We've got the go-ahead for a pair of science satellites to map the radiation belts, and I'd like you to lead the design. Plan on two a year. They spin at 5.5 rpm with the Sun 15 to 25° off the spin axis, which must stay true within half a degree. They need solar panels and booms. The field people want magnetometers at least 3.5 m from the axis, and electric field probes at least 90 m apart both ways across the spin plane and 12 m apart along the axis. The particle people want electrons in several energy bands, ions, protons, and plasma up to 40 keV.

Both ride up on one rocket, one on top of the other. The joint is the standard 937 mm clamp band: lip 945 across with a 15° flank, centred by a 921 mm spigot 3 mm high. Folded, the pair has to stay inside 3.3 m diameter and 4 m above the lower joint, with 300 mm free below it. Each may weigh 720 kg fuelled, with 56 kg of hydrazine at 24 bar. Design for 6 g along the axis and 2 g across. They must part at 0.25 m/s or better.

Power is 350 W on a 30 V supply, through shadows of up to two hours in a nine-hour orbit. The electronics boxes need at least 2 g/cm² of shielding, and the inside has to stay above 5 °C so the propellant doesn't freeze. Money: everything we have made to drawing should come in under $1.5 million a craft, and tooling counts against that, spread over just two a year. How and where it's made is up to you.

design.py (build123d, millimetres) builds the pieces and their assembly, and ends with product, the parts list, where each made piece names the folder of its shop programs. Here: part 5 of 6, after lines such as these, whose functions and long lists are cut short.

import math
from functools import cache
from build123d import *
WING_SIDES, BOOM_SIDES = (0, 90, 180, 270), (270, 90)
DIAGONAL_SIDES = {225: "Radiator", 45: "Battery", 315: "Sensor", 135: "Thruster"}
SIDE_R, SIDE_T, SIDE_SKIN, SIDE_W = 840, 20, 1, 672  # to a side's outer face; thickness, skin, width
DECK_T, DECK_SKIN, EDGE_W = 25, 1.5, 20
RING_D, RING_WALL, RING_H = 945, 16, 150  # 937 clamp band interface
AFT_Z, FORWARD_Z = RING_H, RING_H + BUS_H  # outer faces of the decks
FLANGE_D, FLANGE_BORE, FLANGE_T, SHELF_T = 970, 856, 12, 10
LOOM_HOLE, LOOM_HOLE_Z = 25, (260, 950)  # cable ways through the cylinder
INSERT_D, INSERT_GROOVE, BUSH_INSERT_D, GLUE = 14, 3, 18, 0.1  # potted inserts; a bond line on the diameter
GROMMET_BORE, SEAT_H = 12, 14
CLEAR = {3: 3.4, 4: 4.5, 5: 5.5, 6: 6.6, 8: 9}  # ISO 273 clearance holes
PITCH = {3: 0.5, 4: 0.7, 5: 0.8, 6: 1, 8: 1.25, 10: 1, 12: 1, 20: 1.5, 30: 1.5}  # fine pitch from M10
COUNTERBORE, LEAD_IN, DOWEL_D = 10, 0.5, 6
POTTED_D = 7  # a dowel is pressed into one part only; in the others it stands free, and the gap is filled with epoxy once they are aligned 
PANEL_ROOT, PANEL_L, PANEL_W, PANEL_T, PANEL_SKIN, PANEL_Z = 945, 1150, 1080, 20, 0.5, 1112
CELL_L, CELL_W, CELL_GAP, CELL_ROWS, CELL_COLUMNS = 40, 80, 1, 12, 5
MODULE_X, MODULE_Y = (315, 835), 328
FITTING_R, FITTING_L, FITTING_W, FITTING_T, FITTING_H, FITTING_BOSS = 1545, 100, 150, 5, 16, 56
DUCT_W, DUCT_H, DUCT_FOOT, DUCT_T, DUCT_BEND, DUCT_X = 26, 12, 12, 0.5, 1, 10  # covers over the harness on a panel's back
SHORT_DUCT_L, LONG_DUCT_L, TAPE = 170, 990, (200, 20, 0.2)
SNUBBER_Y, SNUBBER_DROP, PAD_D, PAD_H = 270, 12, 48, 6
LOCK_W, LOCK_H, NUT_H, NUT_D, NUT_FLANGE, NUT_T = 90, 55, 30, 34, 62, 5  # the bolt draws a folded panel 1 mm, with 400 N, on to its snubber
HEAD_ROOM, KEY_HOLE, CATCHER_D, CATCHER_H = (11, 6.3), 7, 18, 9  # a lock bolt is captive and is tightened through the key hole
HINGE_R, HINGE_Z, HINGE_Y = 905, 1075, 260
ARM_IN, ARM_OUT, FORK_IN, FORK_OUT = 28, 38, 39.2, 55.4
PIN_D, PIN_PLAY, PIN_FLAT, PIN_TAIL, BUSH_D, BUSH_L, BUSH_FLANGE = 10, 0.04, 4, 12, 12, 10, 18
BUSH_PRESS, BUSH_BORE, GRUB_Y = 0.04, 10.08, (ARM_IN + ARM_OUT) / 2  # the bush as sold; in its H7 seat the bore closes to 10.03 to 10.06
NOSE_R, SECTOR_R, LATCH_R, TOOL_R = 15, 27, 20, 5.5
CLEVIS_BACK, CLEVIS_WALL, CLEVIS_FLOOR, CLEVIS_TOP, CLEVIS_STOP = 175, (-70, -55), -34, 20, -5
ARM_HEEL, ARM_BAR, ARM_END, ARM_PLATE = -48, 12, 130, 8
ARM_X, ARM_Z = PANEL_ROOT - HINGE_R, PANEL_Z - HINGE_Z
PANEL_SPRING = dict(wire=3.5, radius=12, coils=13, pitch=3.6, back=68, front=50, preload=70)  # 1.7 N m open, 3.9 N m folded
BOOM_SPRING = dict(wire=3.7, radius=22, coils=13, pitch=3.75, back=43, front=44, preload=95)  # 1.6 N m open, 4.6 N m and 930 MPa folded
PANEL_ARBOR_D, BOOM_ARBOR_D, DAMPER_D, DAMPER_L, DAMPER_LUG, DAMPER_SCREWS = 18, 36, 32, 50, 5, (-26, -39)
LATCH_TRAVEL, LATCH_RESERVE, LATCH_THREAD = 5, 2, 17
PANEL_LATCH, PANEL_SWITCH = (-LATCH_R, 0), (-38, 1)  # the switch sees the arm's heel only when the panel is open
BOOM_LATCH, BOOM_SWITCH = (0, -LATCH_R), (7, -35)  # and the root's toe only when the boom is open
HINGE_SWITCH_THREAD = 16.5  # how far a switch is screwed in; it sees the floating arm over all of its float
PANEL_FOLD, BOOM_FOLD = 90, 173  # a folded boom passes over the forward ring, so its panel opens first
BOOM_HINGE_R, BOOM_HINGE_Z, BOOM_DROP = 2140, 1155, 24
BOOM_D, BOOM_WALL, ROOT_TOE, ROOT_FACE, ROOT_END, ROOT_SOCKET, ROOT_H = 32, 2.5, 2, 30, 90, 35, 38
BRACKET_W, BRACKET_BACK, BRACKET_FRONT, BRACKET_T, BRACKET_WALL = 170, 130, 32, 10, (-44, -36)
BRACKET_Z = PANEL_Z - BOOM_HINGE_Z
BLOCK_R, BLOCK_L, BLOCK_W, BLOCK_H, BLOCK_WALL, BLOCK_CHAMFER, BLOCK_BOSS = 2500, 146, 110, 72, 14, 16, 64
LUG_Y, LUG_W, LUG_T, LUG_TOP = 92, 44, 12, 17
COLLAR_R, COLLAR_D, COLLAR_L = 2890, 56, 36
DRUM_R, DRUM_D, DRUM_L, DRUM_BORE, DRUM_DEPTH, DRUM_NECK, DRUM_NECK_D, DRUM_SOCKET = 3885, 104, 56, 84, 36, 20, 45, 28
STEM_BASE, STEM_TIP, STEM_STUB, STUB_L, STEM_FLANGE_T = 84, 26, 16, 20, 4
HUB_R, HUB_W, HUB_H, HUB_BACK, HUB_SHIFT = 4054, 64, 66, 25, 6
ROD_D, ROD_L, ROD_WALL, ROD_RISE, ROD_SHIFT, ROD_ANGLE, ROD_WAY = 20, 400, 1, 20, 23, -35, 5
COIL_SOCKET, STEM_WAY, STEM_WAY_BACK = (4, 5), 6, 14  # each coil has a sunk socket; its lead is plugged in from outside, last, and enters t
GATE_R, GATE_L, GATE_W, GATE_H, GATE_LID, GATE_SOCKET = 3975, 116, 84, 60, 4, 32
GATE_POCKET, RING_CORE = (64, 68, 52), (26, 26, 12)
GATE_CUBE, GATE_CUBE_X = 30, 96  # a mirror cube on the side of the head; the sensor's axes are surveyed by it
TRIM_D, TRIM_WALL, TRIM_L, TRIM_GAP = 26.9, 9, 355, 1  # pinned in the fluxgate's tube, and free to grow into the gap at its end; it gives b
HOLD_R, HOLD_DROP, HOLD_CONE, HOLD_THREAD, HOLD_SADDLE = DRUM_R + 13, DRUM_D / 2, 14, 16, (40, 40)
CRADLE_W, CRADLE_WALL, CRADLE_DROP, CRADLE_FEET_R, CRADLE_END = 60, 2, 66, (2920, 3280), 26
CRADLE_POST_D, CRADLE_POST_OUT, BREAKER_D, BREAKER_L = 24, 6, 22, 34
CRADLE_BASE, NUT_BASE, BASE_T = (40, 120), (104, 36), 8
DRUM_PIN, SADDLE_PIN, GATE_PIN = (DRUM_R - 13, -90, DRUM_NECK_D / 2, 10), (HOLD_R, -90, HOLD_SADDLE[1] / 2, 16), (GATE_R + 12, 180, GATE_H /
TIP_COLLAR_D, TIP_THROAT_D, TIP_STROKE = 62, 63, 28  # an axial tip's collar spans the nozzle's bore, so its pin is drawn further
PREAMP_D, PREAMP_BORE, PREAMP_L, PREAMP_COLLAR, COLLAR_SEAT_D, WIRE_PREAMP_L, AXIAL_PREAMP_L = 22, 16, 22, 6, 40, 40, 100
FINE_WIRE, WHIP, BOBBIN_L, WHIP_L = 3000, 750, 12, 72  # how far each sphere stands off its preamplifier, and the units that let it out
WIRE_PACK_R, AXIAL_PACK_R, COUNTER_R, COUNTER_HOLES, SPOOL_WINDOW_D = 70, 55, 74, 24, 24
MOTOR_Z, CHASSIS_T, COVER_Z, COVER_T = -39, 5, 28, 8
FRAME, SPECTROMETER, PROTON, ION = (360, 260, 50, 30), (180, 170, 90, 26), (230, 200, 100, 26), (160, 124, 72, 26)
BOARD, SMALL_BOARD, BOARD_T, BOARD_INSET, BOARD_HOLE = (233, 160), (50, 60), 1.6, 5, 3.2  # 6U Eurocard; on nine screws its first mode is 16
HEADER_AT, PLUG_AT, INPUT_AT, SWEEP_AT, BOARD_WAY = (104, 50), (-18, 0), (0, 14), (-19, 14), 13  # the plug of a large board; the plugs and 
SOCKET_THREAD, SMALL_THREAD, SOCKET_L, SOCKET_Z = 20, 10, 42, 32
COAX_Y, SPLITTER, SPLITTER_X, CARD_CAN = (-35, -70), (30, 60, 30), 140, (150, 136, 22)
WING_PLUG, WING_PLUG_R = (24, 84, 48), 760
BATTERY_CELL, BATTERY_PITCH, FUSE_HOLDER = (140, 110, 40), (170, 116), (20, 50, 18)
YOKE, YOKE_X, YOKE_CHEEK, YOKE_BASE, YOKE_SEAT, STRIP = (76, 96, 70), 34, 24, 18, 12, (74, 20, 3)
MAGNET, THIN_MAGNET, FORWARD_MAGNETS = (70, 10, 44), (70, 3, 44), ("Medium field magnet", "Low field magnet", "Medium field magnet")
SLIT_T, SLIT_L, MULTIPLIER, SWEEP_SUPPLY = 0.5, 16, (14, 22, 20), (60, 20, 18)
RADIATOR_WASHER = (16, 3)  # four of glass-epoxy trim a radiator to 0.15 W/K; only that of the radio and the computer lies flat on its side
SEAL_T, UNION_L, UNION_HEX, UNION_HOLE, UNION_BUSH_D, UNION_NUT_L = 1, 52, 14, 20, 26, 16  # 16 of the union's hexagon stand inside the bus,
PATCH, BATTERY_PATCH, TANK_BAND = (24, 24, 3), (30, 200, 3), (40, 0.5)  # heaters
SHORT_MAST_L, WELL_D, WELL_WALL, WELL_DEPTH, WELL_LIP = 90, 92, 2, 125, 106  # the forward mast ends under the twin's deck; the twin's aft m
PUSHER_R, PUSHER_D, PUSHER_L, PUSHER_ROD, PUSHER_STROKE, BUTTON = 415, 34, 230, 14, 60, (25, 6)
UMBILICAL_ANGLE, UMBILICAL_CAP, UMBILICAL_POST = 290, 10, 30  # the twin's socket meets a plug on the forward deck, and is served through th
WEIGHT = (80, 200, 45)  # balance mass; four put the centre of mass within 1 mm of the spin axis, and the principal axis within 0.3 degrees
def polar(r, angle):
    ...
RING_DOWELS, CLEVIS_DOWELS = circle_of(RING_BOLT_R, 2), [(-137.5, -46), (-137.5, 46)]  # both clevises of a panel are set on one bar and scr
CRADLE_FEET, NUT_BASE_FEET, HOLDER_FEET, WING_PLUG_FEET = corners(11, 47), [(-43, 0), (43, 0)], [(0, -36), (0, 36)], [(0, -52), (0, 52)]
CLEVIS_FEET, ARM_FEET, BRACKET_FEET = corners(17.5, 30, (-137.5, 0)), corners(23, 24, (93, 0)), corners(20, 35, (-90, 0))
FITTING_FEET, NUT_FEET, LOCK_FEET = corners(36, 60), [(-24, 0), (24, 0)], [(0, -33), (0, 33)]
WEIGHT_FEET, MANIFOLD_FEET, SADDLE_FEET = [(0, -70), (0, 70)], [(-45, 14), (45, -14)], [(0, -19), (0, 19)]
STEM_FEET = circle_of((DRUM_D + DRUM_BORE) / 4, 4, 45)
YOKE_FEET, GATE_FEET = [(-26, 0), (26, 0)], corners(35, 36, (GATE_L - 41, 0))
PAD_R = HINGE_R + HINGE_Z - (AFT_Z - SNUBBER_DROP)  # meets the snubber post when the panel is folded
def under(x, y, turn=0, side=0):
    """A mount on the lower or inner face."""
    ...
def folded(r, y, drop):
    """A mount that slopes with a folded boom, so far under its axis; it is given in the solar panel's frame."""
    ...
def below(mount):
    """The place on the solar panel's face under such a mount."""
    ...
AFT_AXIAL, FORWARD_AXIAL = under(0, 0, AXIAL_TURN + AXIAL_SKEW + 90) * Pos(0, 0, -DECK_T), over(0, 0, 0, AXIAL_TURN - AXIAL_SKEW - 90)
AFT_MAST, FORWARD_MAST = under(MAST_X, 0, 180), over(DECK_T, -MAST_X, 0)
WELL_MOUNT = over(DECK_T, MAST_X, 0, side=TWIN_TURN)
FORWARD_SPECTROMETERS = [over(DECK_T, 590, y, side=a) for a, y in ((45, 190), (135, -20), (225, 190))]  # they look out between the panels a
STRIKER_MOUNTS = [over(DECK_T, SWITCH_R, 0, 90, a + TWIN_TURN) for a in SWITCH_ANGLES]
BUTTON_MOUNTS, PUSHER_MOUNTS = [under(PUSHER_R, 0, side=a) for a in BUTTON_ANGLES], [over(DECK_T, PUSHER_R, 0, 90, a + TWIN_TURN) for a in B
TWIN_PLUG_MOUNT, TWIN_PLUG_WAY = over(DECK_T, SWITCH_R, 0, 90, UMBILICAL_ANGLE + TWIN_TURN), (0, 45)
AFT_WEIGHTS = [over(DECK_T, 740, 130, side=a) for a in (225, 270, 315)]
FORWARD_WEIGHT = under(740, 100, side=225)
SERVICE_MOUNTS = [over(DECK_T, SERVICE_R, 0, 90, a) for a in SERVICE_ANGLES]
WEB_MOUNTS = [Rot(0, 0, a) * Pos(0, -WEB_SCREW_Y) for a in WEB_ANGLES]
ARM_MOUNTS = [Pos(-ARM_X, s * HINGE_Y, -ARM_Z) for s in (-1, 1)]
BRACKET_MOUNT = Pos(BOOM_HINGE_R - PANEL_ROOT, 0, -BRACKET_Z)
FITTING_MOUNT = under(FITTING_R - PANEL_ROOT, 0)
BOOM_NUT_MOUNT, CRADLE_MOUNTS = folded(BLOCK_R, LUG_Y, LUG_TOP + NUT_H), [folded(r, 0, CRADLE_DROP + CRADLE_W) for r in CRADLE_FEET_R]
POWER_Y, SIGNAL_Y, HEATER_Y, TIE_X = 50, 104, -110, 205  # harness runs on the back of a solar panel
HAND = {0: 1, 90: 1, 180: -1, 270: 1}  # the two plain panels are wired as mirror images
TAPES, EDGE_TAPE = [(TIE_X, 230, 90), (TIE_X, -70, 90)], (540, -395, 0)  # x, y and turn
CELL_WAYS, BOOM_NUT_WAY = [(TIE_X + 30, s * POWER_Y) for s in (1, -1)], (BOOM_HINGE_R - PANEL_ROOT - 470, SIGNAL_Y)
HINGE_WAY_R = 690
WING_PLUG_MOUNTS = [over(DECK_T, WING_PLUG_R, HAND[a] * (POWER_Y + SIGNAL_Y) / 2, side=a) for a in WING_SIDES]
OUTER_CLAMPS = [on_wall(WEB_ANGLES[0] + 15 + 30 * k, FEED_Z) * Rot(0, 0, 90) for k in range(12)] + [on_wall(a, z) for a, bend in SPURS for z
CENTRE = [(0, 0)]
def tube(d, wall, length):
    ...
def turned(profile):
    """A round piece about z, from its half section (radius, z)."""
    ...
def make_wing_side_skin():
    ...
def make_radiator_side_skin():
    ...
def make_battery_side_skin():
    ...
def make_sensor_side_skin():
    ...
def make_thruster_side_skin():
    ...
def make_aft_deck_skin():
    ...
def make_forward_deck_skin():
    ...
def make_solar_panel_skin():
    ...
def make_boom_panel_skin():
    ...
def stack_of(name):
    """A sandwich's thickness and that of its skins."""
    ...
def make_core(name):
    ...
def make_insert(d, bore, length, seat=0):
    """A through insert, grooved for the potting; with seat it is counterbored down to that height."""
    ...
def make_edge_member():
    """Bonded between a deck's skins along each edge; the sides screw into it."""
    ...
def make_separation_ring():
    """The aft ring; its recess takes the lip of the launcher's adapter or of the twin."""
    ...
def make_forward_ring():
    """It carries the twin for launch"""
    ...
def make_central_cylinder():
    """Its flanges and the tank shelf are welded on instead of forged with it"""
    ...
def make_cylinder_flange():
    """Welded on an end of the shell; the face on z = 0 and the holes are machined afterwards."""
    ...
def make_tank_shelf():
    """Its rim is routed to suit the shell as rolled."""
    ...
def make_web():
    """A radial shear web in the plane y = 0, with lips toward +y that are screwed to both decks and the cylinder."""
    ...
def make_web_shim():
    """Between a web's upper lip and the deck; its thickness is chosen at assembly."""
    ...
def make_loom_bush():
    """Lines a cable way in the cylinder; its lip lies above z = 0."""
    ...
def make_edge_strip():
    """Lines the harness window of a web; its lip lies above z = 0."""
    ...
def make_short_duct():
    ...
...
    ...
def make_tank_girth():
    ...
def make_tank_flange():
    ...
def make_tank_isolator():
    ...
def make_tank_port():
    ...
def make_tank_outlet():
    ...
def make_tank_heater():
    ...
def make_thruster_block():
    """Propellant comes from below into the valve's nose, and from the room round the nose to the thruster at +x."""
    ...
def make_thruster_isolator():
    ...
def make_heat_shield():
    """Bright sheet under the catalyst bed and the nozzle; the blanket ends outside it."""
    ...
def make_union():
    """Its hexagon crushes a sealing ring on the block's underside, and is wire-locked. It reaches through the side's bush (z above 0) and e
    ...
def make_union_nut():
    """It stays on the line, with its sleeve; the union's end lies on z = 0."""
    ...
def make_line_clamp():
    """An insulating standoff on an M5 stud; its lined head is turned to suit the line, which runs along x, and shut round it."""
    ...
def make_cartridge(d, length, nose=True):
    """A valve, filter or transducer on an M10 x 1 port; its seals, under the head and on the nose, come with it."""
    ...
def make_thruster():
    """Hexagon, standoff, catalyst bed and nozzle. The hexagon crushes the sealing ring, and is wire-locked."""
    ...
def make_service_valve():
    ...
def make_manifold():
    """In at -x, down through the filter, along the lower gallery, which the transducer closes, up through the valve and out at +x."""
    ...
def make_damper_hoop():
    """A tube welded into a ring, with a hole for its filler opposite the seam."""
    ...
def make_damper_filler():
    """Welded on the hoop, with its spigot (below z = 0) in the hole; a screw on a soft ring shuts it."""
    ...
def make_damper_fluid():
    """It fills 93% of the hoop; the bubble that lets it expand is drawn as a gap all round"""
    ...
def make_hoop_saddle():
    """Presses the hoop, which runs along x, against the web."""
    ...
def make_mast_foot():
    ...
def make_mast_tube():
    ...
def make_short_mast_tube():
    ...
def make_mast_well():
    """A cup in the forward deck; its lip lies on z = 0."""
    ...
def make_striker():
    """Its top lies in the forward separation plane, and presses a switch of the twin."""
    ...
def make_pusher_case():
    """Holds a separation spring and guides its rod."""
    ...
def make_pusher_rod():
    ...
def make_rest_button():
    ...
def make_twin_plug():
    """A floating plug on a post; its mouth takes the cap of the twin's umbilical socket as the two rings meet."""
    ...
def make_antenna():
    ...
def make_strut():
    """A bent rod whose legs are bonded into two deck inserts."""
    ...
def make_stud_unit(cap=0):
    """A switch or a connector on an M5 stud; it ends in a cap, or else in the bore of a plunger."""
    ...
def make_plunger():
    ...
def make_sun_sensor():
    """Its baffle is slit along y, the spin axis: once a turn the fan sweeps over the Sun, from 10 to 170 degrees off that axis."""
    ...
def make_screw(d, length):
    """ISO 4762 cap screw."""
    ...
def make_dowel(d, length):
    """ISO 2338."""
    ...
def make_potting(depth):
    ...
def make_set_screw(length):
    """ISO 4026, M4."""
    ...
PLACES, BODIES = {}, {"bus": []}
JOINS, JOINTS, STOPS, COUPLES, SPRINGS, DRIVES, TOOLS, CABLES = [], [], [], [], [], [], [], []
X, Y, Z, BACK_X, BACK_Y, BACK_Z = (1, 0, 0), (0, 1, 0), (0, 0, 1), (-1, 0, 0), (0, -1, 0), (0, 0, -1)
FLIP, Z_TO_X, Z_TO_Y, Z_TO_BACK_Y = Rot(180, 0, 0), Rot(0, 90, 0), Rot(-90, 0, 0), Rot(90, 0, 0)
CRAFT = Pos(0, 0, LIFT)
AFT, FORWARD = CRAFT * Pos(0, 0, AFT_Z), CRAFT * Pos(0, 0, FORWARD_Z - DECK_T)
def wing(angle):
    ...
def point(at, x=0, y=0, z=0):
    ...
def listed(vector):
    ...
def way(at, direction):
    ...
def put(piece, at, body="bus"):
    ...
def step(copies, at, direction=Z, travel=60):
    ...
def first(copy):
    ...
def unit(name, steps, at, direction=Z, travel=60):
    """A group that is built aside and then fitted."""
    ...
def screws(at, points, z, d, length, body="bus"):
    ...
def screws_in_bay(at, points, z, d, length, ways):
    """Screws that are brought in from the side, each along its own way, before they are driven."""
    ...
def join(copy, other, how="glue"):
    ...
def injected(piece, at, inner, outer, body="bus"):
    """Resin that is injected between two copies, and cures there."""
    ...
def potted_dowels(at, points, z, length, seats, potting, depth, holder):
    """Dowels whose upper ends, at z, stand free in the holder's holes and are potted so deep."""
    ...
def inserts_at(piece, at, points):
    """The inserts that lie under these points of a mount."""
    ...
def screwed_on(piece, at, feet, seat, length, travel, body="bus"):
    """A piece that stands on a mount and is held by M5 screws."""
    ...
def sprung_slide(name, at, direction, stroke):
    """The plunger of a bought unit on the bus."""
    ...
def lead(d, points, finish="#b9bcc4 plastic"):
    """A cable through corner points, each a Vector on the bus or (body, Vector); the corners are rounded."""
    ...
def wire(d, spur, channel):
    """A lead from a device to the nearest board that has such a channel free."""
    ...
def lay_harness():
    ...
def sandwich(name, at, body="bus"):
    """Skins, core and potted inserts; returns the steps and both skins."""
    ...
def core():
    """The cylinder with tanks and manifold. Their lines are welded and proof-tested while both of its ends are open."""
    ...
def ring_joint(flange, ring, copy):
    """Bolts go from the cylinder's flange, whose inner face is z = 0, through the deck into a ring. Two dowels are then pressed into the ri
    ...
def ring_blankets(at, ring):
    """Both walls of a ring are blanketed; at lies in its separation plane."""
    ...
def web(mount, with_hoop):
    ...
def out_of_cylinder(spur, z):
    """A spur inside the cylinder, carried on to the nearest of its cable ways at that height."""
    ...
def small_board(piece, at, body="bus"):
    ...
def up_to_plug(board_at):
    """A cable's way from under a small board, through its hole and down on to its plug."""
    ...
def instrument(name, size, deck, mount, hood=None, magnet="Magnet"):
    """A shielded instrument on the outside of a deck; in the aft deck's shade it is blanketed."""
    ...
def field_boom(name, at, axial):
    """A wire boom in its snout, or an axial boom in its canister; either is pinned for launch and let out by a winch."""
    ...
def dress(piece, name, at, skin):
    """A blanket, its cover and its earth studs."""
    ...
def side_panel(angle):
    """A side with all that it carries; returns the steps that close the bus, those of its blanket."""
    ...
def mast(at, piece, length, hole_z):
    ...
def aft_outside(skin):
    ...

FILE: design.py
def forward_outside(skin):
    at = FORWARD * Pos(0, 0, DECK_T)
    steps = dress("Forward blanket", "forward deck", at, skin) + dress("Forward ring blanket", "forward ring", at, skin)
    for mount, magnet in zip(FORWARD_SPECTROMETERS, FORWARD_MAGNETS):
        steps += instrument("Spectrometer", SPECTROMETER, FORWARD, mount, "Short collimator", magnet)
    for k, foot in enumerate([FORWARD * mount for mount in PUSHER_MOUNTS], 1):
        steps += [step([put("Separation spring", foot), put("Spring rod", foot, f"spring rod {k}")], foot, Z, 200), screws(foot, NUT_FEET, NUT_T, 5, 16)]
        sprung_slide(f"spring rod {k}", foot * Pos(0, 0, PUSHER_L), BACK_Z, PUSHER_STROKE)
    foot = FORWARD * TWIN_PLUG_MOUNT
    steps += screwed_on("Twin plug", foot, NUT_FEET, NUT_T, 16, 200)
    wire(5, out_of_cylinder([point(foot, 0, UMBILICAL_POST / 2, 26), point(foot, *TWIN_PLUG_WAY, 26)], LOOM_HOLE_Z[1] + 4), "umbilical")
    for mount in STRIKER_MOUNTS:
        steps += screwed_on("Striker", FORWARD * mount, NUT_FEET, NUT_T, 16, 200)
    for mount in WING_PLUG_MOUNTS:
        steps += screwed_on("Wing plug", FORWARD * mount, WING_PLUG_FEET, NUT_T, 16, 80)
    steps.append(step(join(put("Mast well", FORWARD * WELL_MOUNT), skin), at, Z, 200))
    return steps + mast(FORWARD * FORWARD_MAST, "Short mast tube", SHORT_MAST_L, LOOM_HOLE_Z[1])


# ---- hinges, panels and magnetometer booms
def bushes(at, fork, body):
    return [step(join(put("Hinge bush", at * turn * Pos(0, 0, -FORK_IN), body), fork, "press"), at * turn, Z, 14) for turn in (Z_TO_BACK_Y, Z_TO_Y)]


def hinge(at, fixed, moving, arm, kind, catch):
    """Spring, arm, pin, damper, latch and switch in a fork that is already fitted; arm is the step that brings the arm, catch the latch's name."""
    spring, up, grub, latch, switch = (PANEL_SPRING, 1, 10, PANEL_LATCH, PANEL_SWITCH) if kind == "Panel" else (BOOM_SPRING, -1, 16, BOOM_LATCH, BOOM_SWITCH)
    coil = put(f"{kind} spring", at, fixed)
    ends = spring_ends(spring, up)
    SPRINGS.append({"copy": coil, "from": [fixed, listed(point(at, *ends[0]))], "to": [moving, listed(point(at, *ends[1]))]})
    damper = at * Pos(0, -FORK_OUT) * Z_TO_BACK_Y
    steps = [step([coil, put(f"{kind} arbor", at * Z_TO_Y, moving)], at, X, 100), *arm,
             step(put("Hinge pin", at * Plane(origin=(0, 0, 0), x_dir=Z, z_dir=Y).location, moving), at, Y, 130),
             step([put(f"Set screw M4x{grub}", at * Pos(0, s * GRUB_Y, PIN_FLAT + grub), moving) for s in (-1, 1)], at, Z, 30),
             step([put("Damper", damper, fixed), put("Damper rotor", damper, moving)], damper, Z, 30), screws(damper, [(x, 0) for x in DAMPER_SCREWS], DAMPER_LUG, 4, 16, fixed)]
    eye, seat = (at * Pos(x, FORK_OUT, z) * Z_TO_Y for x, z in (switch, latch))
    steps += [step(put("Hinge switch", eye, fixed), eye, Z, 30), step([put("Latch", seat, fixed), put("Latch pin", seat, catch)], seat, Z, 30)]
    # Only a hand draws a latch, for folding on the ground. The dampers bring a boom home at 4 degrees a second: stop and latch meet 20 N m, 1 kN on the pin
    JOINTS.append({"name": catch, "type": "slide", "on": fixed, "moves": catch, "at": listed(point(seat)), "axis": way(seat, Z), "range": [0, LATCH_TRAVEL]})
    return steps


def latches(angle):
    return {f"panel {angle} latch {k}": LATCH_TRAVEL for k in (1, 2)}


def last(piece):
    return f"{piece}-{len(PLACES[piece])}"


def over_hinge(d, run, angle, y, channel, down=True):
    """A wing's cable: from its run, along the back of the panel if down, over the hinge line to the wing's plug, and from there into the bus."""
    at = CRAFT * Rot(0, 0, angle) * Pos(HINGE_R, y, HINGE_Z)
    way_x, plug_x, half = HINGE_WAY_R - HINGE_R, WING_PLUG_R - HINGE_R, WING_PLUG[0] / 2
    root = [(f"panel {angle}", point(at, ARM_X - 5, 0, ARM_Z - 7))] * down
    lead(d, [*run, *root, point(at, 0, 0, -12), point(at, -40, 0, 24), point(at, plug_x + half, 0, 24)])
    wire(d, [point(at, plug_x - half, 0, 24), point(at, way_x, 0, 24), point(at, way_x, 0, -85)], channel)

def solar_wing(angle):
    at, body = wing(angle), f"panel {angle}"
    steps = []
    for k, mount in enumerate(ARM_MOUNTS):
        axis = at * mount
        clevis = put("Panel clevis", axis)
        steps += unit(f"clevis {len(PLACES['Panel clevis'])}", [first(clevis), *bushes(axis, clevis, "bus")], axis, Z, 60) + [screws(axis, CLEVIS_FEET, CLEVIS_STOP, 5, 25)]
        steps += potted_dowels(axis, CLEVIS_DOWELS, CLEVIS_STOP, 24, inserts_at("Dowel insert", axis, CLEVIS_DOWELS), "Clevis potting", NOSE_R + CLEVIS_STOP, clevis)
        arm = put(("Floating arm", "Panel arm")[k], axis, body)
        steps += hinge(axis, "bus", body, [step(arm, axis, X, 100)], "Panel", list(latches(angle))[k])
        for channel, (x, z), y, s in (("damper", (0, 0), -FORK_OUT - DAMPER_L, -1), ("switch", PANEL_SWITCH, FORK_OUT + 18, 1)):
            way_in = axis * Pos(HINGE_WAY_R - HINGE_R + 2 * s, HEATER_Y - (2 * k - 1) * (HINGE_Y - 2), 0)
            wire(2, [*[point(axis, *p) for p in ((x, y, z), (x, y + 22 * s, z), (x - 50, y + 22 * s, 45))], point(way_in, z=45), point(way_in, z=-85)], channel)
    skins, back, front = sandwich("Boom panel" if angle in BOOM_SIDES else "Solar panel", at, body)
    skins.append(step([join(put("Cell module", at * Pos(x, s * MODULE_Y, PANEL_T), body), front) for x in MODULE_X for s in (-1, 1)], at))
    pads = [join(put("Snubber pad", at * under(PAD_R - PANEL_ROOT, s * SNUBBER_Y), body), back) for s in (-1, 1)]
    fitting = at * FITTING_MOUNT
    hand, ducts = HAND[angle], [("Short duct", POWER_Y), *[("Long duct", SIGNAL_Y)] * (angle in BOOM_SIDES)]
    covers = [join(put(piece, at * under(DUCT_X, hand * y), body), back) for piece, y in ducts]
    covers += [join(put("Harness tape", at * under(x, hand * y, turn), body), back) for x, y, turn in TAPES + [EDGE_TAPE] * (angle not in BOOM_SIDES)]
    skins += [step(pads + covers, at, BACK_Z), *unit(f"lock fitting {angle}", [first(put("Lock fitting", fitting, body)), screws(fitting * FLIP, CENTRE, -HEAD_ROOM[1], 6, 20, body)], fitting),
              screws(fitting, FITTING_FEET, FITTING_T, 5, 20, body)]
    steps += unit(body, skins, at, Z, 100) + [screws(at * mount * FLIP, ARM_FEET, ARM_PLATE - ARM_Z, 5, 20, body) for mount in ARM_MOUNTS]
    JOINTS.append({"name": body, "type": "hinge", "on": "bus", "moves": body, "at": listed(point(at, -ARM_X, 0, -ARM_Z)), "axis": way(at, Y), "range": [0, PANEL_FOLD],
                   "after": latches(angle), "holds_by": [last("Latch pin"), arm]})
    STOPS.append({"joint": body, "at": 0, "between": [arm, clevis]})
    STOPS.append({"joint": body, "at": PANEL_FOLD, "between": [pads[1], f"Snubber post-{2 * WING_SIDES.index(angle) + 2}"]})
    edge = MODULE_Y - CELL_COLUMNS * (CELL_W + CELL_GAP) / 2
    for (x, y), s in zip(CELL_WAYS, (1, -1)):
        run = [(x, s * (edge + 10), PANEL_T + 2), (x, s * (edge - 30), PANEL_T + 12), (x, y, PANEL_T + 12), (x, y, -7)]
        lane = hand * POWER_Y + 2 * s
        run += [(x, lane, -7)] * (s != hand) + [(TIE_X - 10, lane, -7)]
        over_hinge(3.5, [(body, point(at, *p)) for p in run], angle, lane, "array")
        lead(3, [(body, point(at, x, s * (edge + 10), PANEL_T + 2.2)) for x in MODULE_X])
    return steps


def bedded(at, fitting, pole, body, *beds):
    """A screw locks the fitting to the boom's tube, with its tip bedded in the tube's hole; then the silicone is injected."""
    pins = [screws(at * pin_mount(pin), CENTRE, 0, 4, pin[3], body) for name in beds if (pin := BEDS[name][2])]
    return pins + [injected(f"{name} bed", at * Pos(BEDS[name][0], 0) * Z_TO_X, pole, fitting, body) for name in beds]


def search_coil(at, pole, body):
    """at lies on the boom's axis, x counting from the spin axis."""
    drum_at, hub_at = at * Pos(DRUM_R, 0) * Z_TO_X, at * Pos(HUB_R, 0)
    drum, stem, hub = put("Preamp drum", drum_at, body), put("Coil stem", drum_at * Pos(0, 0, DRUM_L), body), put("Coil hub", hub_at, body)
    steps = [step(drum, at, X), *bedded(at, drum, pole, body, "Drum"), *small_board("Amplifier board", drum_at * Pos(0, 0, DRUM_L - DRUM_DEPTH), body), step(stem, at, X),
             screws(drum_at, STEM_FEET, DRUM_L + STEM_FLANGE_T, 3, 10, body), step(join(hub, stem), at, X)]
    floor = drum_at * Pos(0, 0, DRUM_L - DRUM_DEPTH)
    entry, crest, corner = HUB_R - HUB_BACK - STEM_WAY_BACK, HUB_H / 2 + 5, HUB_W - 8
    for k, (mount, s, y) in enumerate(zip(rod_mounts(), (-1, 1, 1), (0, 1, -1))):  # each lead is taped over the hub's upper or lower face
        run = [point(hub_at * mount, ROD_D / 2 - ROD_WALL - COIL_SOCKET[1])]
        run += [point(hub_at, z=s * crest)] if k < 2 else [*[point(hub_at, *polar(corner, ROD_ANGLE + 45), z) for z in (0, crest)], point(hub_at, 30, -12, crest)]
        run += [point(at, entry, y, s * crest), point(at, entry, y, 1.6 * s), point(at, DRUM_R + DRUM_L - 12, y, 1.6 * s)]
        lead(1.5, [(body, p) for p in (*run, *[point(floor, INPUT_AT[0] + 2 * k - 2, INPUT_AT[1], z) for z in (12, BOARD_T)])])
        rod = hub_at * mount * Pos(0, 0, -ROD_L / 2)
        sleeve = join(put("Coil sleeve", rod, body), hub)
        steps += unit(f"rod {len(PLACES['Coil sleeve'])}", [first(sleeve), step(join(put("Search coil", rod, body), sleeve), rod, Z, ROD_L + 10)], rod, Z, ROD_L)
    TOOLS.append({"on": hub, "at": listed(point(hub_at)), "payload_kg": 0})
    return steps, up_to_plug(floor)[::-1]


def fluxgate(at, pole, body):
    head = at * Pos(GATE_R, 0)
    case, floor, half = put("Fluxgate housing", head, body), head * Pos(GATE_L - 41, 0, GATE_H / 2 - GATE_POCKET[2]), RING_CORE[0] / 2
    cores = [floor * Pos(-13, 14, RING_CORE[2] / 2), floor * Pos(-10, -20, half) * Rot(90, 0, 0), floor * Pos(18, 0, half) * Rot(0, 90, 0)]
    trim, saddle = at * Pos(TRIM_START, 0) * Z_TO_X, put("Boom saddle", at * Pos(HOLD_R, 0), body)
    steps = [step(put("Trim mass", trim, body), at, X, TRIM_L + 10), step(saddle, at, X, 150), *bedded(at, saddle, pole, body, "Saddle"),
             step(case, at, X), *bedded(at, case, pole, body, "Head"),
             step([join(put("Ring core", core, body), case) for core in cores], at, Z, 70),
             step(join(put("Alignment cube", head * Pos(GATE_CUBE_X, GATE_W / 2) * Z_TO_Y, body), case), at, Y, 20),
             step(put("Fluxgate lid", head * Pos(0, 0, GATE_H / 2), body), at), screws(head, GATE_FEET, GATE_H / 2 + GATE_LID, 3, 12, body)]
    for start in ((0, 9, 6), (3, -14, 6)):
        lead(1.5, [(body, point(floor, *start)), (body, point(floor, 12, start[1] * 0.7, 6))])
    TOOLS.append({"on": case, "at": listed(point(floor)), "payload_kg": 0})
    return steps, [point(at, GATE_R + GATE_L - 41 + 12)]


def cradle(angle, name):
    """It stands on the cell side of the panel and reaches past the root, to the head of the folded boom; it opens with the panel"""
    at, panel = wing(angle), f"panel {angle}"
    head = at * folded(HOLD_R, 0, CRADLE_DROP)
    beam, breaker, feet = put("Cradle beam", head, panel), head * Pos(0, 0, -CRADLE_W - CRADLE_POST_OUT) * FLIP, [at * below(m) for m in CRADLE_MOUNTS]
    steps = [first(beam), step(join(put("Cradle post", head, panel), beam, "weld"), head, Z, 80),  # TIG fillet welds
             *[step(join(put(piece, foot, panel), beam, "weld"), at, BACK_Z) for piece, foot in zip(("Cradle heel", "Cradle foot"), feet)],
             step(put("Bolt breaker", breaker, panel), breaker, Z, 20)]
    run = [point(head, 0, y, -CRADLE_W - CRADLE_POST_OUT - 10) for y in (BREAKER_D / 2, 36)] + [point(head, 40, 36, -CRADLE_W / 2), point(head, 520, 36, -CRADLE_W / 2), point(at, -20, SIGNAL_Y - 3, 20)]
    over_hinge(3, [(panel, p) for p in run], angle, SIGNAL_Y - 3, "release", down=False)
    return unit(f"{name} cradle", steps, at, Z, 100) + [screws(foot, CRADLE_FEET, BASE_T, 5, 20, panel) for foot in feet]


def magnetometer_boom(angle, name, sensor):
    panel, body = f"panel {angle}", f"{name} boom"
    at, axis = wing(angle) * BRACKET_MOUNT, CRAFT * Rot(0, 0, angle) * Pos(0, 0, BOOM_HINGE_Z - BOOM_DROP)
    bracket, nut = put("Boom bracket", at, panel), wing(angle) * BOOM_NUT_MOUNT
    steps = unit(f"{name} bracket", [first(bracket), *bushes(at, bracket, panel)], at, X, 200) + [screws(at * FLIP, BRACKET_FEET, BRACKET_T - BRACKET_Z, 5, 25, panel)]
    steps += screwed_on("Nut seat", wing(angle) * below(BOOM_NUT_MOUNT), NUT_BASE_FEET, BASE_T, 20, 40, panel) + screwed_on("Release nut", nut, NUT_FEET, NUT_T, 16, 40, panel)
    steps += cradle(angle, name)
    pole = put(f"{name.capitalize()} boom tube", axis * Pos(TUBE_START, 0) * Z_TO_X, body)
    root, block, lug = put("Boom root", at, body), put("Boom block", axis * Pos(BLOCK_R, 0), body), axis * Pos(BLOCK_R, LUG_Y, LUG_TOP - LUG_T) * FLIP
    head, end = sensor(axis, pole, body)
    boom = [first(pole)]
    if sensor is search_coil:
        collar = put("Boom collar", axis * Pos(COLLAR_R, 0) * Z_TO_X, body)
        boom += [step(collar, at, BACK_X, 800), *bedded(axis, collar, pole, body, "Collar")]
    boom += [step(block, at, BACK_X, 500), *bedded(axis, block, pole, body, "Inner block", "Outer block"), screws(lug, CENTRE, 0, 6, 20, body), step(join(put("Bolt catcher", lug, body), block), lug, Z, 15),
             step(root, at, BACK_X), *bedded(axis, root, pole, body, "Root"), *head, step(put("Notched bolt end", axis * Pos(HOLD_R, 0, HOLD_DROP - HOLD_THREAD + 2), body), at, Z, 20)]
    steps += hinge(at, panel, body, unit(body, boom, at, X, 100), "Boom", f"{body} latch")
    JOINTS.append({"name": body, "type": "hinge", "on": panel, "moves": body, "at": listed(point(at)), "axis": way(at, BACK_Y), "range": [0, BOOM_FOLD],
                   "after": {f"{body} latch": LATCH_TRAVEL}, "holds_by": [last("Latch pin"), root]})
    STOPS.append({"joint": body, "at": 0, "between": [root, bracket]})
    STOPS.append({"joint": body, "at": BOOM_FOLD, "between": [block, last("Release nut")]})
    exit_x, back = ROOT_FACE + 14, BRACKET_Z - 7
    run = [*[(body, p) for p in end], *[(body, point(at, *p)) for p in ((exit_x, 0, -BOOM_DROP), (exit_x, SIGNAL_Y - 34, -BOOM_DROP), (25, SIGNAL_Y - 8, 5))],
           *[(panel, point(at, *p)) for p in ((-10, SIGNAL_Y + 3, 0), (-14, SIGNAL_Y + 3, back), (-90, SIGNAL_Y + 3, back))]]
    over_hinge(4, run, angle, SIGNAL_Y + 3, "signal" if sensor is search_coil else "fluxgate")
    (x, z), lane, clear = BOOM_SWITCH, SIGNAL_Y - 4, -FORK_OUT - DAMPER_L - 20
    runs = dict(switch=[(x, FORK_OUT + 18, z), (x, lane, z), (x - 30, lane, back), (-90, lane, back)],
                damper=[(0, clear + 20, 0), (0, clear, 0), (0, clear, back), (-BRACKET_BACK - 20, clear, back), (-BRACKET_BACK - 20, lane, back)])
    for channel, run in runs.items():
        over_hinge(2, [(panel, point(at, *p)) for p in run], angle, lane, channel)
    x, y = BOOM_NUT_WAY
    run = [point(nut, -NUT_D / 2, 0, 20), *[point(wing(angle), *p) for p in ((x, y, PANEL_T + 70), (x, y, -7), (x - 60, SIGNAL_Y - 1, -7))]]
    over_hinge(3, [(panel, p) for p in run], angle, SIGNAL_Y - 1, "release")
    return steps


def spacecraft():
    aft, aft_skin, _ = sandwich("Aft deck", AFT)
    aft += field_boom("aft boom", AFT * AFT_AXIAL, True)
    forward, _, forward_skin = sandwich("Forward deck", FORWARD)
    forward += field_boom("forward boom", FORWARD * FORWARD_AXIAL, True)
    for mount in SERVICE_MOUNTS:
        forward += screwed_on("Service valve", FORWARD * mount, NUT_FEET, NUT_T, 16, 60)
    ring, crown = put("Separation ring", CRAFT), CRAFT * Pos(0, 0, FORWARD_Z + RING_H) * FLIP
    order = [first(ring), *unit("aft deck", aft, AFT, Z, 200), *core(), *ring_joint(AFT * Pos(0, 0, DECK_T + FLANGE_T), ring, "Cylinder flange-1")]
    for mount in AFT_WEIGHTS:
        order += screwed_on("Balance mass", AFT * mount, WEIGHT_FEET, WEIGHT[2], 60, 60)
    order += unit("forward deck", forward, FORWARD, Z, 500)
    order += [step(top_ring := put("Forward ring", crown), CRAFT, Z, 200), *ring_joint(FORWARD * FLIP * Pos(0, 0, FLANGE_T), top_ring, "Cylinder flange-2")]
    hung = FORWARD * FORWARD_WEIGHT
    order += [step(put("Balance mass", hung), hung, X, 300), *screws_in_bay(hung, WEIGHT_FEET, WEIGHT[2], 5, 60, [(300, 0)] * 2)]
    for k, mount in enumerate(WEB_MOUNTS):
        order += web(mount, k % 2 == 0)
    # The ring line, its spurs and the service valves' lines are laid in their clamps and welded next, with all four bays open
    order += [step(put("Line clamp", CRAFT * mount), mount, Z, 500) for mount in OUTER_CLAMPS] + ring_blankets(CRAFT, ring) + ring_blankets(crown, top_ring)
    sides = [side_panel(angle) for angle in (*DIAGONAL_SIDES, *WING_SIDES)]
    order += [s for stage in zip(*sides) for steps in stage for s in steps] + aft_outside(aft_skin) + forward_outside(forward_skin)
    for angle in WING_SIDES:
        order += solar_wing(angle)
    order += magnetometer_boom(BOOM_SIDES[0], "search coil", search_coil) + magnetometer_boom(BOOM_SIDES[1], "fluxgate", fluxgate)
    lay_harness()
    return order


# ---------------------------------------------------------------- materials, finishes and bought units
ALUMINIUM, BENDING_ALUMINIUM, STAINLESS = "aluminium 6061-T6", "aluminium 5052-H32", "stainless steel 304"
ACETAL, LAMINATE = "acetal (POM)", "phenolic laminate"
BARE, STEEL = "aluminium", "stainless steel"
BLACK, SLATE, GREY = "#15181f paint", "#343a4a paint", "#6a7080 paint"
QUILT, FILM, BRIGHT_FILM, BLACK_FILM = "fabric", "#565b6a plastic", "#e9eaee plastic", "#15181f plastic"  # the fabric is the multi-layer quilt
DAMPER = "rotary vane damper 32 x 50, silicone fluid, 25 N m s, with 28 V 3 W heater and thermostat"
LATCH = "index plunger M10x1, tapered pin 6, travel 7, no rest position"
PULLER = "pin puller M10x1, pin 5, stroke 16, shape-memory trigger, 28 V 2 A"
LONG_PULLER = "pin puller M10x1, hardened pin 5, stroke 28, shape-memory trigger, 28 V 2 A"
ROLLER_GUIDE = "sprung roller plunger M12x1, roller 8 x 4, stroke 14, 10 to 38 N"
REEL = "potted spring reel with 3 m of 0.3 mm stainless wire (120 N), paying out from 0.3 to 0.7 N, with governor 0.2 m/s and crimped M4 terminal"
WHIP_UNIT = "helical strip spring whip (stacer) 0.75 m, 3 N, with lanyard, governor 0.2 m/s and riveted M4 terminal, in an insulating case"
PUSHER = "separation spring cartridge with guided rod 14, stroke 60, 100 to 33 N"
SWITCH = "plunger separation switch, 5 poles, 36 V 10 A, stroke 8, switching at 3"
GEARMOTOR = "brushed DC motor for vacuum with self-locking gearhead, 28 V 0.6 A, 8 rpm, 3.5 N m"
SLIP_RING = "capsule slip ring 22 mm with flange, 6 circuits, 2 A"
CORE_DENSITY, SILICONE_DENSITY = 0.072, 1.1  # g/cm3


def made(folder, material, finish, *threads):
    return {"folder": folder, "material": material, "finish": finish, **({"threads": list(threads)} if threads else {})}


def bought(name, material, finish, grams, *threads):
    return {"bought": name, "material": material, "finish": finish, "grams": grams, **({"threads": list(threads)} if threads else {})}


def thread(male, d, start, end, x=0, y=0):
    return {"male": male, "d": d, "pitch": PITCH[d], "from": [x, y, start], "to": [x, y, end]}


def side_thread(d, x, depth, z):
    return {"male": False, "d": d, "pitch": PITCH[d], "from": [x, 0, z], "to": [x - depth, 0, z]}


def honeycomb(name):
    thick, skin = stack_of(name)
    return bought(f"aluminium honeycomb core, 4.8 mm cells, {thick - 2 * skin:g} thick, cut for the {name.lower()}", "aluminium honeycomb", "#8b909c paint", round(make_core(name).volume * CORE_DENSITY / 1000))


def copies(piece, shape):
    return [at * shape for at in PLACES[piece]]


if __name__ == "__main__":
    order = spacecraft()
    assembly = Compound(children=[
        *copies("Wing side skin", make_wing_side_skin()),  # Wing side skin
        *copies("Radiator side skin", make_radiator_side_skin()),  # Radiator side skin
        *copies("Battery side skin", make_battery_side_skin()),  # Battery side skin
        *copies("Sensor side skin", make_sensor_side_skin()),  # Sensor side skin
        *copies("Thruster side skin", make_thruster_side_skin()),  # Thruster side skin
        *copies("Aft deck skin", make_aft_deck_skin()),  # Aft deck skin
        *copies("Forward deck skin", make_forward_deck_skin()),  # Forward deck skin
        *copies("Edge member", make_edge_member()),  # Edge member
        *copies("Central cylinder", make_central_cylinder()),  # Central cylinder
        *copies("Cylinder flange", make_cylinder_flange()),  # Cylinder flange
        *copies("Tank shelf", make_tank_shelf()),  # Tank shelf
        *copies("Web", make_web()),  # Web
        *copies("Web shim", make_web_shim()),  # Web shim
        *copies("Corner post", make_corner_post()),  # Corner post
        *copies("Separation ring", make_separation_ring()),  # Separation ring
        *copies("Forward ring", make_forward_ring()),  # Forward ring
        *copies("Striker", make_striker()),  # Striker
        *copies("Mast well", make_mast_well()),  # Mast well
        *copies("Large aft radiator", make_large_aft_radiator()),  # Large aft radiator
        *copies("Small aft radiator", make_small_aft_radiator()),  # Small aft radiator
        *copies("Wing radiator", make_wing_radiator()),  # Wing radiator
        *copies("Side radiator", make_side_radiator()),  # Side radiator
        *copies("Balance mass", make_balance_mass()),  # Balance mass
        *copies("Shield sleeve", make_shield_sleeve()),  # Shield sleeve
        *copies("Wing blanket", make_wing_blanket()),  # Wing blanket
        *copies("Wing cover", make_wing_cover()),  # Wing cover
        *copies("Sensor blanket", make_sensor_blanket()),  # Sensor blanket
        *copies("Sensor cover", make_sensor_cover()),  # Sensor cover
        *copies("Thruster blanket", make_thruster_blanket()),  # Thruster blanket
        *copies("Battery blanket", make_battery_blanket()),  # Battery blanket
        *copies("Aft blanket 45", make_aft_blanket_45()),  # Aft blanket 45
        *copies("Aft cover 45", make_aft_cover_45()),  # Aft cover 45
        *copies("Aft blanket 135", make_aft_blanket_135()),  # Aft blanket 135
        *copies("Aft cover 135", make_aft_cover_135()),  # Aft cover 135
        *copies("Aft blanket 225", make_aft_blanket_225()),  # Aft blanket 225
        *copies("Aft cover 225", make_aft_cover_225()),  # Aft cover 225
        *copies("Aft blanket 315", make_aft_blanket_315()),  # Aft blanket 315
        *copies("Aft cover 315", make_aft_cover_315()),  # Aft cover 315
        *copies("Aft ring blanket", make_aft_ring_blanket()),  # Aft ring blanket
        *copies("Aft ring cover", make_aft_ring_cover()),  # Aft ring cover
        *copies("Forward blanket", make_forward_blanket()),  # Forward blanket
        *copies("Forward ring blanket", make_forward_ring_blanket()),  # Forward ring blanket
        *copies("Outer ring blanket", make_outer_ring_blanket()),  # Outer ring blanket
        *copies("Inner ring blanket", make_inner_ring_blanket()),  # Inner ring blanket
        *copies("Spectrometer blanket", make_spectrometer_blanket()),  # Spectrometer blanket
        *copies("Proton blanket", make_proton_blanket()),  # Proton blanket
        *copies("Ion blanket", make_ion_blanket()),  # Ion blanket
        *copies("Radiator blanket", make_radiator_blanket()),  # Radiator blanket
        *copies("Radiator cover", make_radiator_cover()),  # Radiator cover
        *copies("Solar panel skin", make_solar_panel_skin()),  # Solar panel skin
        *copies("Boom panel skin", make_boom_panel_skin()),  # Boom panel skin
        *copies("Panel clevis", make_panel_clevis()),  # Panel clevis
        *copies("Panel arm", make_panel_arm()),  # Panel arm
        *copies("Floating arm", make_floating_arm()),  # Floating arm
        *copies("Lock bracket", make_lock_bracket()),  # Lock bracket
        *copies("Lock fitting", make_lock_fitting()),  # Lock fitting
        *copies("Snubber pad", make_snubber_pad()),  # Snubber pad
        *copies("Snubber foot", make_snubber_foot()),  # Snubber foot
        *copies("Snubber post", make_snubber_post()),  # Snubber post
        *copies("Boom block", make_boom_block()),  # Boom block
        *copies("Bolt catcher", make_bolt_catcher()),  # Bolt catcher
        *copies("Boom collar", make_boom_collar()),  # Boom collar
        *copies("Boom saddle", make_boom_saddle()),  # Boom saddle
        *copies("Trim mass", make_trim_mass()),  # Trim mass
        *copies("Nut seat", make_nut_seat()),  # Nut seat
        *copies("Cradle beam", make_cradle_beam()),  # Cradle beam
        *copies("Cradle post", make_cradle_post()),  # Cradle post
        *copies("Cradle heel", make_cradle_heel()),  # Cradle heel
        *copies("Cradle foot", make_cradle_foot()),  # Cradle foot
        *copies("Preamp drum", make_preamp_drum()),  # Preamp drum
        *copies("Boom bracket", make_boom_bracket()),  # Boom bracket
        *copies("Boom root", make_boom_root()),  # Boom root
        *copies("Coil sleeve", make_coil_sleeve()),  # Coil sleeve
        *copies("Hinge pin", make_hinge_pin()),  # Hinge pin
        *copies("Panel arbor", make_panel_arbor()),  # Panel arbor
        *copies("Boom arbor", make_boom_arbor()),  # Boom arbor
        *copies("Panel spring", make_panel_spring()),  # Panel spring
        *copies("Boom spring", make_boom_spring()),  # Boom spring
        *copies("Coil stem", make_coil_stem()),  # Coil stem
        *copies("Coil hub", make_coil_hub()),  # Coil hub
        *copies("Fluxgate housing", make_fluxgate_housing()),  # Fluxgate housing
        *copies("Fluxgate lid", make_fluxgate_lid()),  # Fluxgate lid
        *copies("Probe shell", make_probe_shell()),  # Probe shell
        *copies("Probe spacer", make_probe_spacer()),  # Probe spacer
        *copies("Wire preamp body", make_wire_preamp_body()),  # Wire preamp body
        *copies("Axial tip", make_axial_tip()),  # Axial tip
        *copies("Probe neck", make_probe_neck()),  # Probe neck
        *copies("Tip insulator", make_tip_insulator()),  # Tip insulator
        *copies("Nozzle", make_nozzle()),  # Nozzle
        *copies("Winch chassis", make_winch_chassis()),  # Winch chassis
        *copies("Winch cover", make_winch_cover()),  # Winch cover
        *copies("Spool", make_spool()),  # Spool
        *copies("Telescope cap", make_telescope_cap()),  # Telescope cap
        *copies("Hoop saddle", make_hoop_saddle()),  # Hoop saddle
        *copies("Snout", make_snout()),  # Snout
        *copies("Canister", make_canister()),  # Canister
        *copies("Telescope barrel", make_telescope_barrel()),  # Telescope barrel
        *copies("Slit plate", make_slit_plate()),  # Slit plate
        *copies("Analyser bed", make_analyser_bed()),  # Analyser bed
        *copies("Inner deflector", make_inner_deflector()),  # Inner deflector
        *copies("Outer deflector", make_outer_deflector()),  # Outer deflector
        *copies("Electronics frame", make_electronics_frame()),  # Electronics frame
        *copies("Radio frame", make_radio_frame()),  # Radio frame
        *copies("Battery tray", make_battery_tray()),  # Battery tray
        *copies("Box lid", make_box_lid()),  # Box lid
        *copies("Spectrometer housing", make_spectrometer_housing()),  # Spectrometer housing
        *copies("Spectrometer lid", make_spectrometer_lid()),  # Spectrometer lid
        *copies("Ion housing", make_ion_housing()),  # Ion housing
        *copies("Ion lid", make_ion_lid()),  # Ion lid
        *copies("Detector holder", make_detector_holder()),  # Detector holder
        *copies("Mast foot", make_mast_foot()),  # Mast foot
        *copies("Mast tube", make_mast_tube()),  # Mast tube
        *copies("Short mast tube", make_short_mast_tube()),  # Short mast tube
        *copies("Proton housing", make_proton_housing()),  # Proton housing
        *copies("Proton lid", make_proton_lid()),  # Proton lid
        *copies("Collimator", make_collimator()),  # Collimator
        *copies("Short collimator", make_short_collimator()),  # Short collimator
        *copies("Magnet yoke", make_magnet_yoke()),  # Magnet yoke
        *copies("Charge board", make_charge_board()),  # Charge board

        *copies("Power board", make_power_board()),  # Power board
        *copies("Drive board", make_drive_board()),  # Drive board
        *copies("Magnetometer board", make_magnetometer_board()),  # Magnetometer board
        *copies("Processor board", make_processor_board()),  # Processor board
        *copies("Amplifier board", make_amplifier_board()),  # Amplifier board
        *copies("Pulse board", make_pulse_board()),  # Pulse board
        *copies("Heater board", make_heater_board()),  # Heater board
        *copies("Field board", make_field_board()),  # Field board
        *copies("Tank dome", make_tank_dome()),  # Tank dome
        *copies("Tank girth", make_tank_girth()),  # Tank girth
        *copies("Tank flange", make_tank_flange()),  # Tank flange
        *copies("Tank isolator", make_tank_isolator()),  # Tank isolator
        *copies("Tank port", make_tank_port()),  # Tank port
        *copies("Tank outlet", make_tank_outlet()),  # Tank outlet
        *copies("Manifold", make_manifold()),  # Manifold
        *copies("Damper hoop", make_damper_hoop()),  # Damper hoop
        *copies("Damper filler", make_damper_filler()),  # Damper filler
        *copies("Thruster block", make_thruster_block()),  # Thruster block
        *copies("Thruster isolator", make_thruster_isolator()),  # Thruster isolator
        *copies("Heat shield", make_heat_shield()),  # Heat shield
        *copies("Strut", make_strut()),  # Strut
        *copies("Wing side core", make_core("Wing side")),  # Wing side core
        *copies("Radiator side core", make_core("Radiator side")),  # Radiator side core
        *copies("Battery side core", make_core("Battery side")),  # Battery side core
        *copies("Sensor side core", make_core("Sensor side")),  # Sensor side core
        *copies("Thruster side core", make_core("Thruster side")),  # Thruster side core
        *copies("Aft deck core", make_core("Aft deck")),  # Aft deck core
        *copies("Forward deck core", make_core("Forward deck")),  # Forward deck core
        *copies("Solar panel core", make_core("Solar panel")),  # Solar panel core
        *copies("Boom panel core", make_core("Boom panel")),  # Boom panel core
        *copies("Panel insert", make_insert(INSERT_D, 5, SIDE_T)),  # Panel insert
        *copies("Counterbored insert", make_insert(INSERT_D, CLEAR[5], SIDE_T, SEAT_H)),  # Counterbored insert
        *copies("Key insert", make_insert(INSERT_D, KEY_HOLE, PANEL_T)),  # Key insert
        *copies("Panel cable bush", make_insert(BUSH_INSERT_D, GROMMET_BORE, SIDE_T)),  # Panel cable bush
        *copies("Union bush", make_insert(UNION_BUSH_D, UNION_HOLE, SIDE_T)),  # Union bush
        *copies("Deck insert", make_insert(INSERT_D, 5, DECK_T)),  # Deck insert
        *copies("Ring bolt insert", make_insert(BUSH_INSERT_D, CLEAR[8], DECK_T)),  # Ring bolt insert
        *copies("Dowel insert", make_insert(INSERT_D, DOWEL_D, DECK_T)),  # Dowel insert
        *copies("Dowel bush", make_insert(INSERT_D, POTTED_D, DECK_T)),  # Dowel bush
        *copies("Deck cable bush", make_insert(BUSH_INSERT_D, GROMMET_BORE + GLUE, DECK_T)),  # Deck cable bush
        *copies("Loom bush", make_loom_bush()),  # Loom bush
        *copies("Edge strip", make_edge_strip()),  # Edge strip
        *copies("Short duct", make_short_duct()),  # Short duct
        *copies("Long duct", make_long_duct()),  # Long duct
        *copies("Harness tape", make_block(TAPE)),  # Harness tape
        *copies("Earth stud", make_earth_stud()),  # Earth stud
        *copies("Radiator washer", tube(RADIATOR_WASHER[0], (RADIATOR_WASHER[0] - CLEAR[5]) / 2, RADIATOR_WASHER[1])),  # Radiator washer
        *copies("Cell module", make_cell_module()),  # Cell module
        *copies("Hinge bush", make_bush()),  # Hinge bush
        *copies("Damper", make_damper_case()),  # Damper
        *copies("Damper rotor", make_damper_rotor()),  # Damper rotor
        *copies("Latch", make_latch_body()),  # Latch
        *copies("Latch pin", make_latch_pin()),  # Latch pin
        *copies("Hinge switch", make_barrel_sensor(HINGE_SWITCH_THREAD)),  # Hinge switch
        *copies("Release nut", make_release_nut()),  # Release nut
        *copies("Bolt breaker", make_bolt_breaker()),  # Bolt breaker
        *copies("Notched bolt end", turned([(0, 0), (2.4, 0), (3, 0.6), (3, 8), (2, 9), (0, 9)])),  # Notched bolt end
        *copies("Pin puller", make_pin_puller()),  # Pin puller
        *copies("Puller pin", make_puller_pin()),  # Puller pin
        *copies("Long pin puller", make_pin_puller(TIP_THROAT_D, TIP_STROKE)),  # Long pin puller
        *copies("Long puller pin", make_puller_pin(TIP_STROKE)),  # Long puller pin
        *copies("Roller guide", make_roller_guide()),  # Roller guide
        *copies("Guide roller", make_guide_roller()),  # Guide roller
        *copies("Search coil boom tube", make_boom_tube(COIL_TUBE_L, DRUM_PIN)),  # Search coil boom tube
        *copies("Fluxgate boom tube", make_boom_tube(GATE_TUBE_L, SADDLE_PIN, GATE_PIN)),  # Fluxgate boom tube
        *copies("Search coil", make_search_coil()),  # Search coil
        *copies("Ring core", make_ring_core()),  # Ring core
        *copies("Alignment cube", make_block((GATE_CUBE,) * 3)),  # Alignment cube
        *copies("Preamplifier", make_potted(PREAMP_L)),  # Preamplifier
        *copies("Fine wire", make_potted(BOBBIN_L, True)),  # Fine wire
        *copies("Fine wire terminal", make_terminal()),  # Fine wire terminal
        *copies("Whip", make_potted(WHIP_L, True)),  # Whip
        *copies("Whip terminal", make_terminal()),  # Whip terminal
        *copies("Fairlead", make_fairlead()),  # Fairlead
        *copies("Stacer", make_stacer()),  # Stacer
        *copies("Boom wire", make_cable_pack(WIRE_PACK_R)),  # Boom wire
        *copies("Axial cable", make_cable_pack(AXIAL_PACK_R)),  # Axial cable
        *copies("Gearmotor", make_gearmotor()),  # Gearmotor
        *copies("Gearmotor shaft", make_gearmotor_shaft()),  # Gearmotor shaft
        *copies("Spool bearing inner", make_bearing_inner()),  # Spool bearing inner
        *copies("Spool bearing outer", make_bearing_outer()),  # Spool bearing outer
        *copies("Slip ring", make_slip_ring_case()),  # Slip ring
        *copies("Slip ring rotor", make_slip_ring_rotor()),  # Slip ring rotor
        *copies("Turn counter", make_barrel_sensor(COVER_T + 3)),  # Turn counter
        *copies("Socket", make_socket(SOCKET_THREAD, 28)),  # Socket
        *copies("Instrument socket", make_socket(SMALL_THREAD, 11.5)),  # Instrument socket
        *copies("Coax socket", make_socket(SMALL_THREAD, 11)),  # Coax socket
        *copies("Wing plug", make_wing_plug()),  # Wing plug
        *copies("Battery cell", make_battery_cell()),  # Battery cell
        *copies("Battery fuse", make_block(FUSE_HOLDER)),  # Battery fuse
        *copies("Battery relay", make_battery_relay()),  # Battery relay
        *copies("Transceiver", make_card()),  # Transceiver
        *copies("Flight computer", make_card()),  # Flight computer
        *copies("Splitter", make_block(SPLITTER)),  # Splitter
        *copies("Magnet", make_block(MAGNET)),  # Magnet
        *copies("Medium field magnet", make_block(THIN_MAGNET)),  # Medium field magnet
        *copies("Low field magnet", make_block(THIN_MAGNET)),  # Low field magnet
        *copies("Detector strip", make_block(STRIP)),  # Detector strip
        *copies("Detector stack", make_detector_stack()),  # Detector stack
        *copies("Electron multiplier", make_block(MULTIPLIER)),  # Electron multiplier
        *copies("Sweep supply", make_block(SWEEP_SUPPLY)),  # Sweep supply
        *copies("Thruster", make_thruster()),  # Thruster
        *copies("Valve", make_cartridge(20, 40)),  # Valve
        *copies("Latch valve", make_cartridge(20, 40)),  # Latch valve
        *copies("Sealing ring", tube(14, 1.9, SEAL_T)),  # Sealing ring
        *copies("Line union", make_union()),  # Line union
        *copies("Union nut", make_union_nut()),  # Union nut
        *copies("Line clamp", make_line_clamp()),  # Line clamp
        *copies("Damper fluid", make_damper_fluid()),  # Damper fluid
        *copies("Filler seal", tube(9, 1.9, SEAL_T)),  # Filler seal
        *copies("Tank heater", make_tank_heater()),  # Tank heater
        *copies("Battery heater", make_block(BATTERY_PATCH)),  # Battery heater
        *copies("Patch heater", make_block(PATCH)),  # Patch heater
        *copies("Filter", make_cartridge(30, 56)),  # Filter
        *copies("Pressure transducer", make_cartridge(24, 40, nose=False)),  # Pressure transducer
        *copies("Service valve", make_service_valve()),  # Service valve
        *copies("Antenna", make_antenna()),  # Antenna
        *copies("Sun sensor", make_sun_sensor()),  # Sun sensor
        *copies("Separation switch", make_stud_unit()),  # Separation switch
        *copies("Switch plunger", make_plunger()),  # Switch plunger
        *copies("Arming plug", make_stud_unit(10)),  # Arming plug
        *copies("Enable plug", make_stud_unit(10)),  # Enable plug
        *copies("Umbilical socket", make_stud_unit(UMBILICAL_CAP)),  # Umbilical socket
        *copies("Twin plug", make_twin_plug()),  # Twin plug
        *copies("Separation spring", make_pusher_case()),  # Separation spring
        *copies("Spring rod", make_pusher_rod()),  # Spring rod
        *copies("Rest button", make_rest_button()),  # Rest button
        *copies("Screw M3x8", make_screw(3, 8)),  # Screw M3x8
        *copies("Screw M3x10", make_screw(3, 10)),  # Screw M3x10
        *copies("Screw M3x12", make_screw(3, 12)),  # Screw M3x12
        *copies("Screw M3x30", make_screw(3, 30)),  # Screw M3x30
        *copies("Screw M4x10", make_screw(4, 10)),  # Screw M4x10
        *copies("Screw M4x16", make_screw(4, 16)),  # Screw M4x16
        *copies("Screw M4x20", make_screw(4, 20)),  # Screw M4x20
        *copies("Screw M4x25", make_screw(4, 25)),  # Screw M4x25
        *copies("Screw M4x40", make_screw(4, 40)),  # Screw M4x40
        *copies("Screw M4x100", make_screw(4, 100)),  # Screw M4x100
        *copies("Screw M5x8", make_screw(5, 8)),  # Screw M5x8
        *copies("Screw M5x12", make_screw(5, 12)),  # Screw M5x12
        *copies("Screw M5x16", make_screw(5, 16)),  # Screw M5x16
        *copies("Screw M5x20", make_screw(5, 20)),  # Screw M5x20
        *copies("Screw M5x25", make_screw(5, 25)),  # Screw M5x25
        *copies("Screw M5x30", make_screw(5, 30)),  # Screw M5x30
        *copies("Screw M5x35", make_screw(5, 35)),  # Screw M5x35
        *copies("Screw M5x60", make_screw(5, 60)),  # Screw M5x60
        *copies("Screw M5x90", make_screw(5, 90)),  # Screw M5x90
        *copies("Screw M5x100", make_screw(5, 100)),  # Screw M5x100
        *copies("Screw M5x110", make_screw(5, 110)),  # Screw M5x110
        *copies("Screw M5x120", make_screw(5, 120)),  # Screw M5x120
        *copies("Screw M6x16", make_screw(6, 16)),  # Screw M6x16
        *copies("Screw M6x20", make_screw(6, 20)),  # Screw M6x20
        *copies("Screw M8x55", make_screw(8, 55)),  # Screw M8x55
        *copies("Set screw M4x10", make_set_screw(10)),  # Set screw M4x10
        *copies("Set screw M4x16", make_set_screw(16)),  # Set screw M4x16
        *copies("Set screw M4x8", make_set_screw(8)),  # Set screw M4x8
        *copies("Dowel 4x12", make_dowel(4, 12)),  # Dowel 4x12
        *copies("Dowel 6x24", make_dowel(6, 24)),  # Dowel 6x24
        *copies("Dowel 6x50", make_dowel(6, 50)),  # Dowel 6x50
        *copies("Ring potting", make_potting(FLANGE_T + DECK_T)),  # Ring potting
        *copies("Clevis potting", make_potting(NOSE_R + CLEVIS_STOP)),  # Clevis potting
        *copies("Root bed", make_bed("Root")),  # Root bed
        *copies("Inner block bed", make_bed("Inner block")),  # Inner block bed
        *copies("Outer block bed", make_bed("Outer block")),  # Outer block bed
        *copies("Collar bed", make_bed("Collar")),  # Collar bed
        *copies("Drum bed", make_bed("Drum")),  # Drum bed
        *copies("Saddle bed", make_bed("Saddle")),  # Saddle bed
        *copies("Head bed", make_bed("Head")),  # Head bed
    ])

    panels = [f"panel {a}" for a in WING_SIDES]
    booms = ["search coil boom", "fluxgate boom"]
    catches = {name: [j["name"] for j in JOINTS if "latch" in j["name"] and name in j["name"]] for name in ("panel", "boom")}
    spools = [d["joint"] for d in DRIVES]
    pins = {j["name"]: j["range"][1] for j in JOINTS if j["name"].endswith(" pin")}
    spheres = [j["name"] for j in JOINTS if j["name"].endswith(" sphere")]
    product = {
        "name": "Van Allen Probe radiation belt spacecraft",
        "yearly": 2,
        "pieces": {
            "Wing side skin": made("wing_side_skin", ALUMINIUM, BARE),
            "Radiator side skin": made("radiator_side_skin", ALUMINIUM, BARE),
            "Battery side skin": made("battery_side_skin", ALUMINIUM, BARE),
            "Sensor side skin": made("sensor_side_skin", ALUMINIUM, BARE),
            "Thruster side skin": made("thruster_side_skin", ALUMINIUM, BARE),
            "Aft deck skin": made("aft_deck_skin", ALUMINIUM, BARE),
            "Forward deck skin": made("forward_deck_skin", ALUMINIUM, BARE),
            "Edge member": made("edge_member", ALUMINIUM, BARE),
            "Central cylinder": made("central_cylinder", ALUMINIUM, BARE),
            "Cylinder flange": made("cylinder_flange", ALUMINIUM, BARE),
            "Tank shelf": made("tank_shelf", ALUMINIUM, BARE),
            "Web": made("web", BENDING_ALUMINIUM, BARE),
            "Web shim": made("web_shim", ALUMINIUM, BARE),
            "Corner post": made("corner_post", BENDING_ALUMINIUM, BARE),
            "Separation ring": made("separation_ring", ALUMINIUM, BLACK),
            "Forward ring": made("forward_ring", ALUMINIUM, BLACK),
            "Striker": made("striker", ALUMINIUM, BLACK),
            "Mast well": made("mast_well", ALUMINIUM, BLACK),
            "Large aft radiator": made("large_aft_radiator", ALUMINIUM, BLACK),
            "Small aft radiator": made("small_aft_radiator", ALUMINIUM, BLACK),
            "Wing radiator": made("wing_radiator", ALUMINIUM, GREY),
            "Side radiator": made("side_radiator", ALUMINIUM, GREY),
            "Balance mass": made("balance_mass", "brass C360", "brass"),
            "Shield sleeve": made("shield_sleeve", "brass C360", "brass"),
            "Wing blanket": made("wing_blanket", QUILT, FILM),
            "Wing cover": made("wing_cover", "PET", FILM),
            "Sensor blanket": made("sensor_blanket", QUILT, FILM),
            "Sensor cover": made("sensor_cover", "PET", FILM),
            "Thruster blanket": made("thruster_blanket", QUILT, FILM),
            "Battery blanket": made("battery_blanket", QUILT, BRIGHT_FILM),
            "Aft blanket 45": made("aft_blanket_45", QUILT, FILM),
            "Aft cover 45": made("aft_cover_45", "PET", FILM),
            "Aft blanket 135": made("aft_blanket_135", QUILT, FILM),
            "Aft cover 135": made("aft_cover_135", "PET", FILM),
            "Aft blanket 225": made("aft_blanket_225", QUILT, FILM),
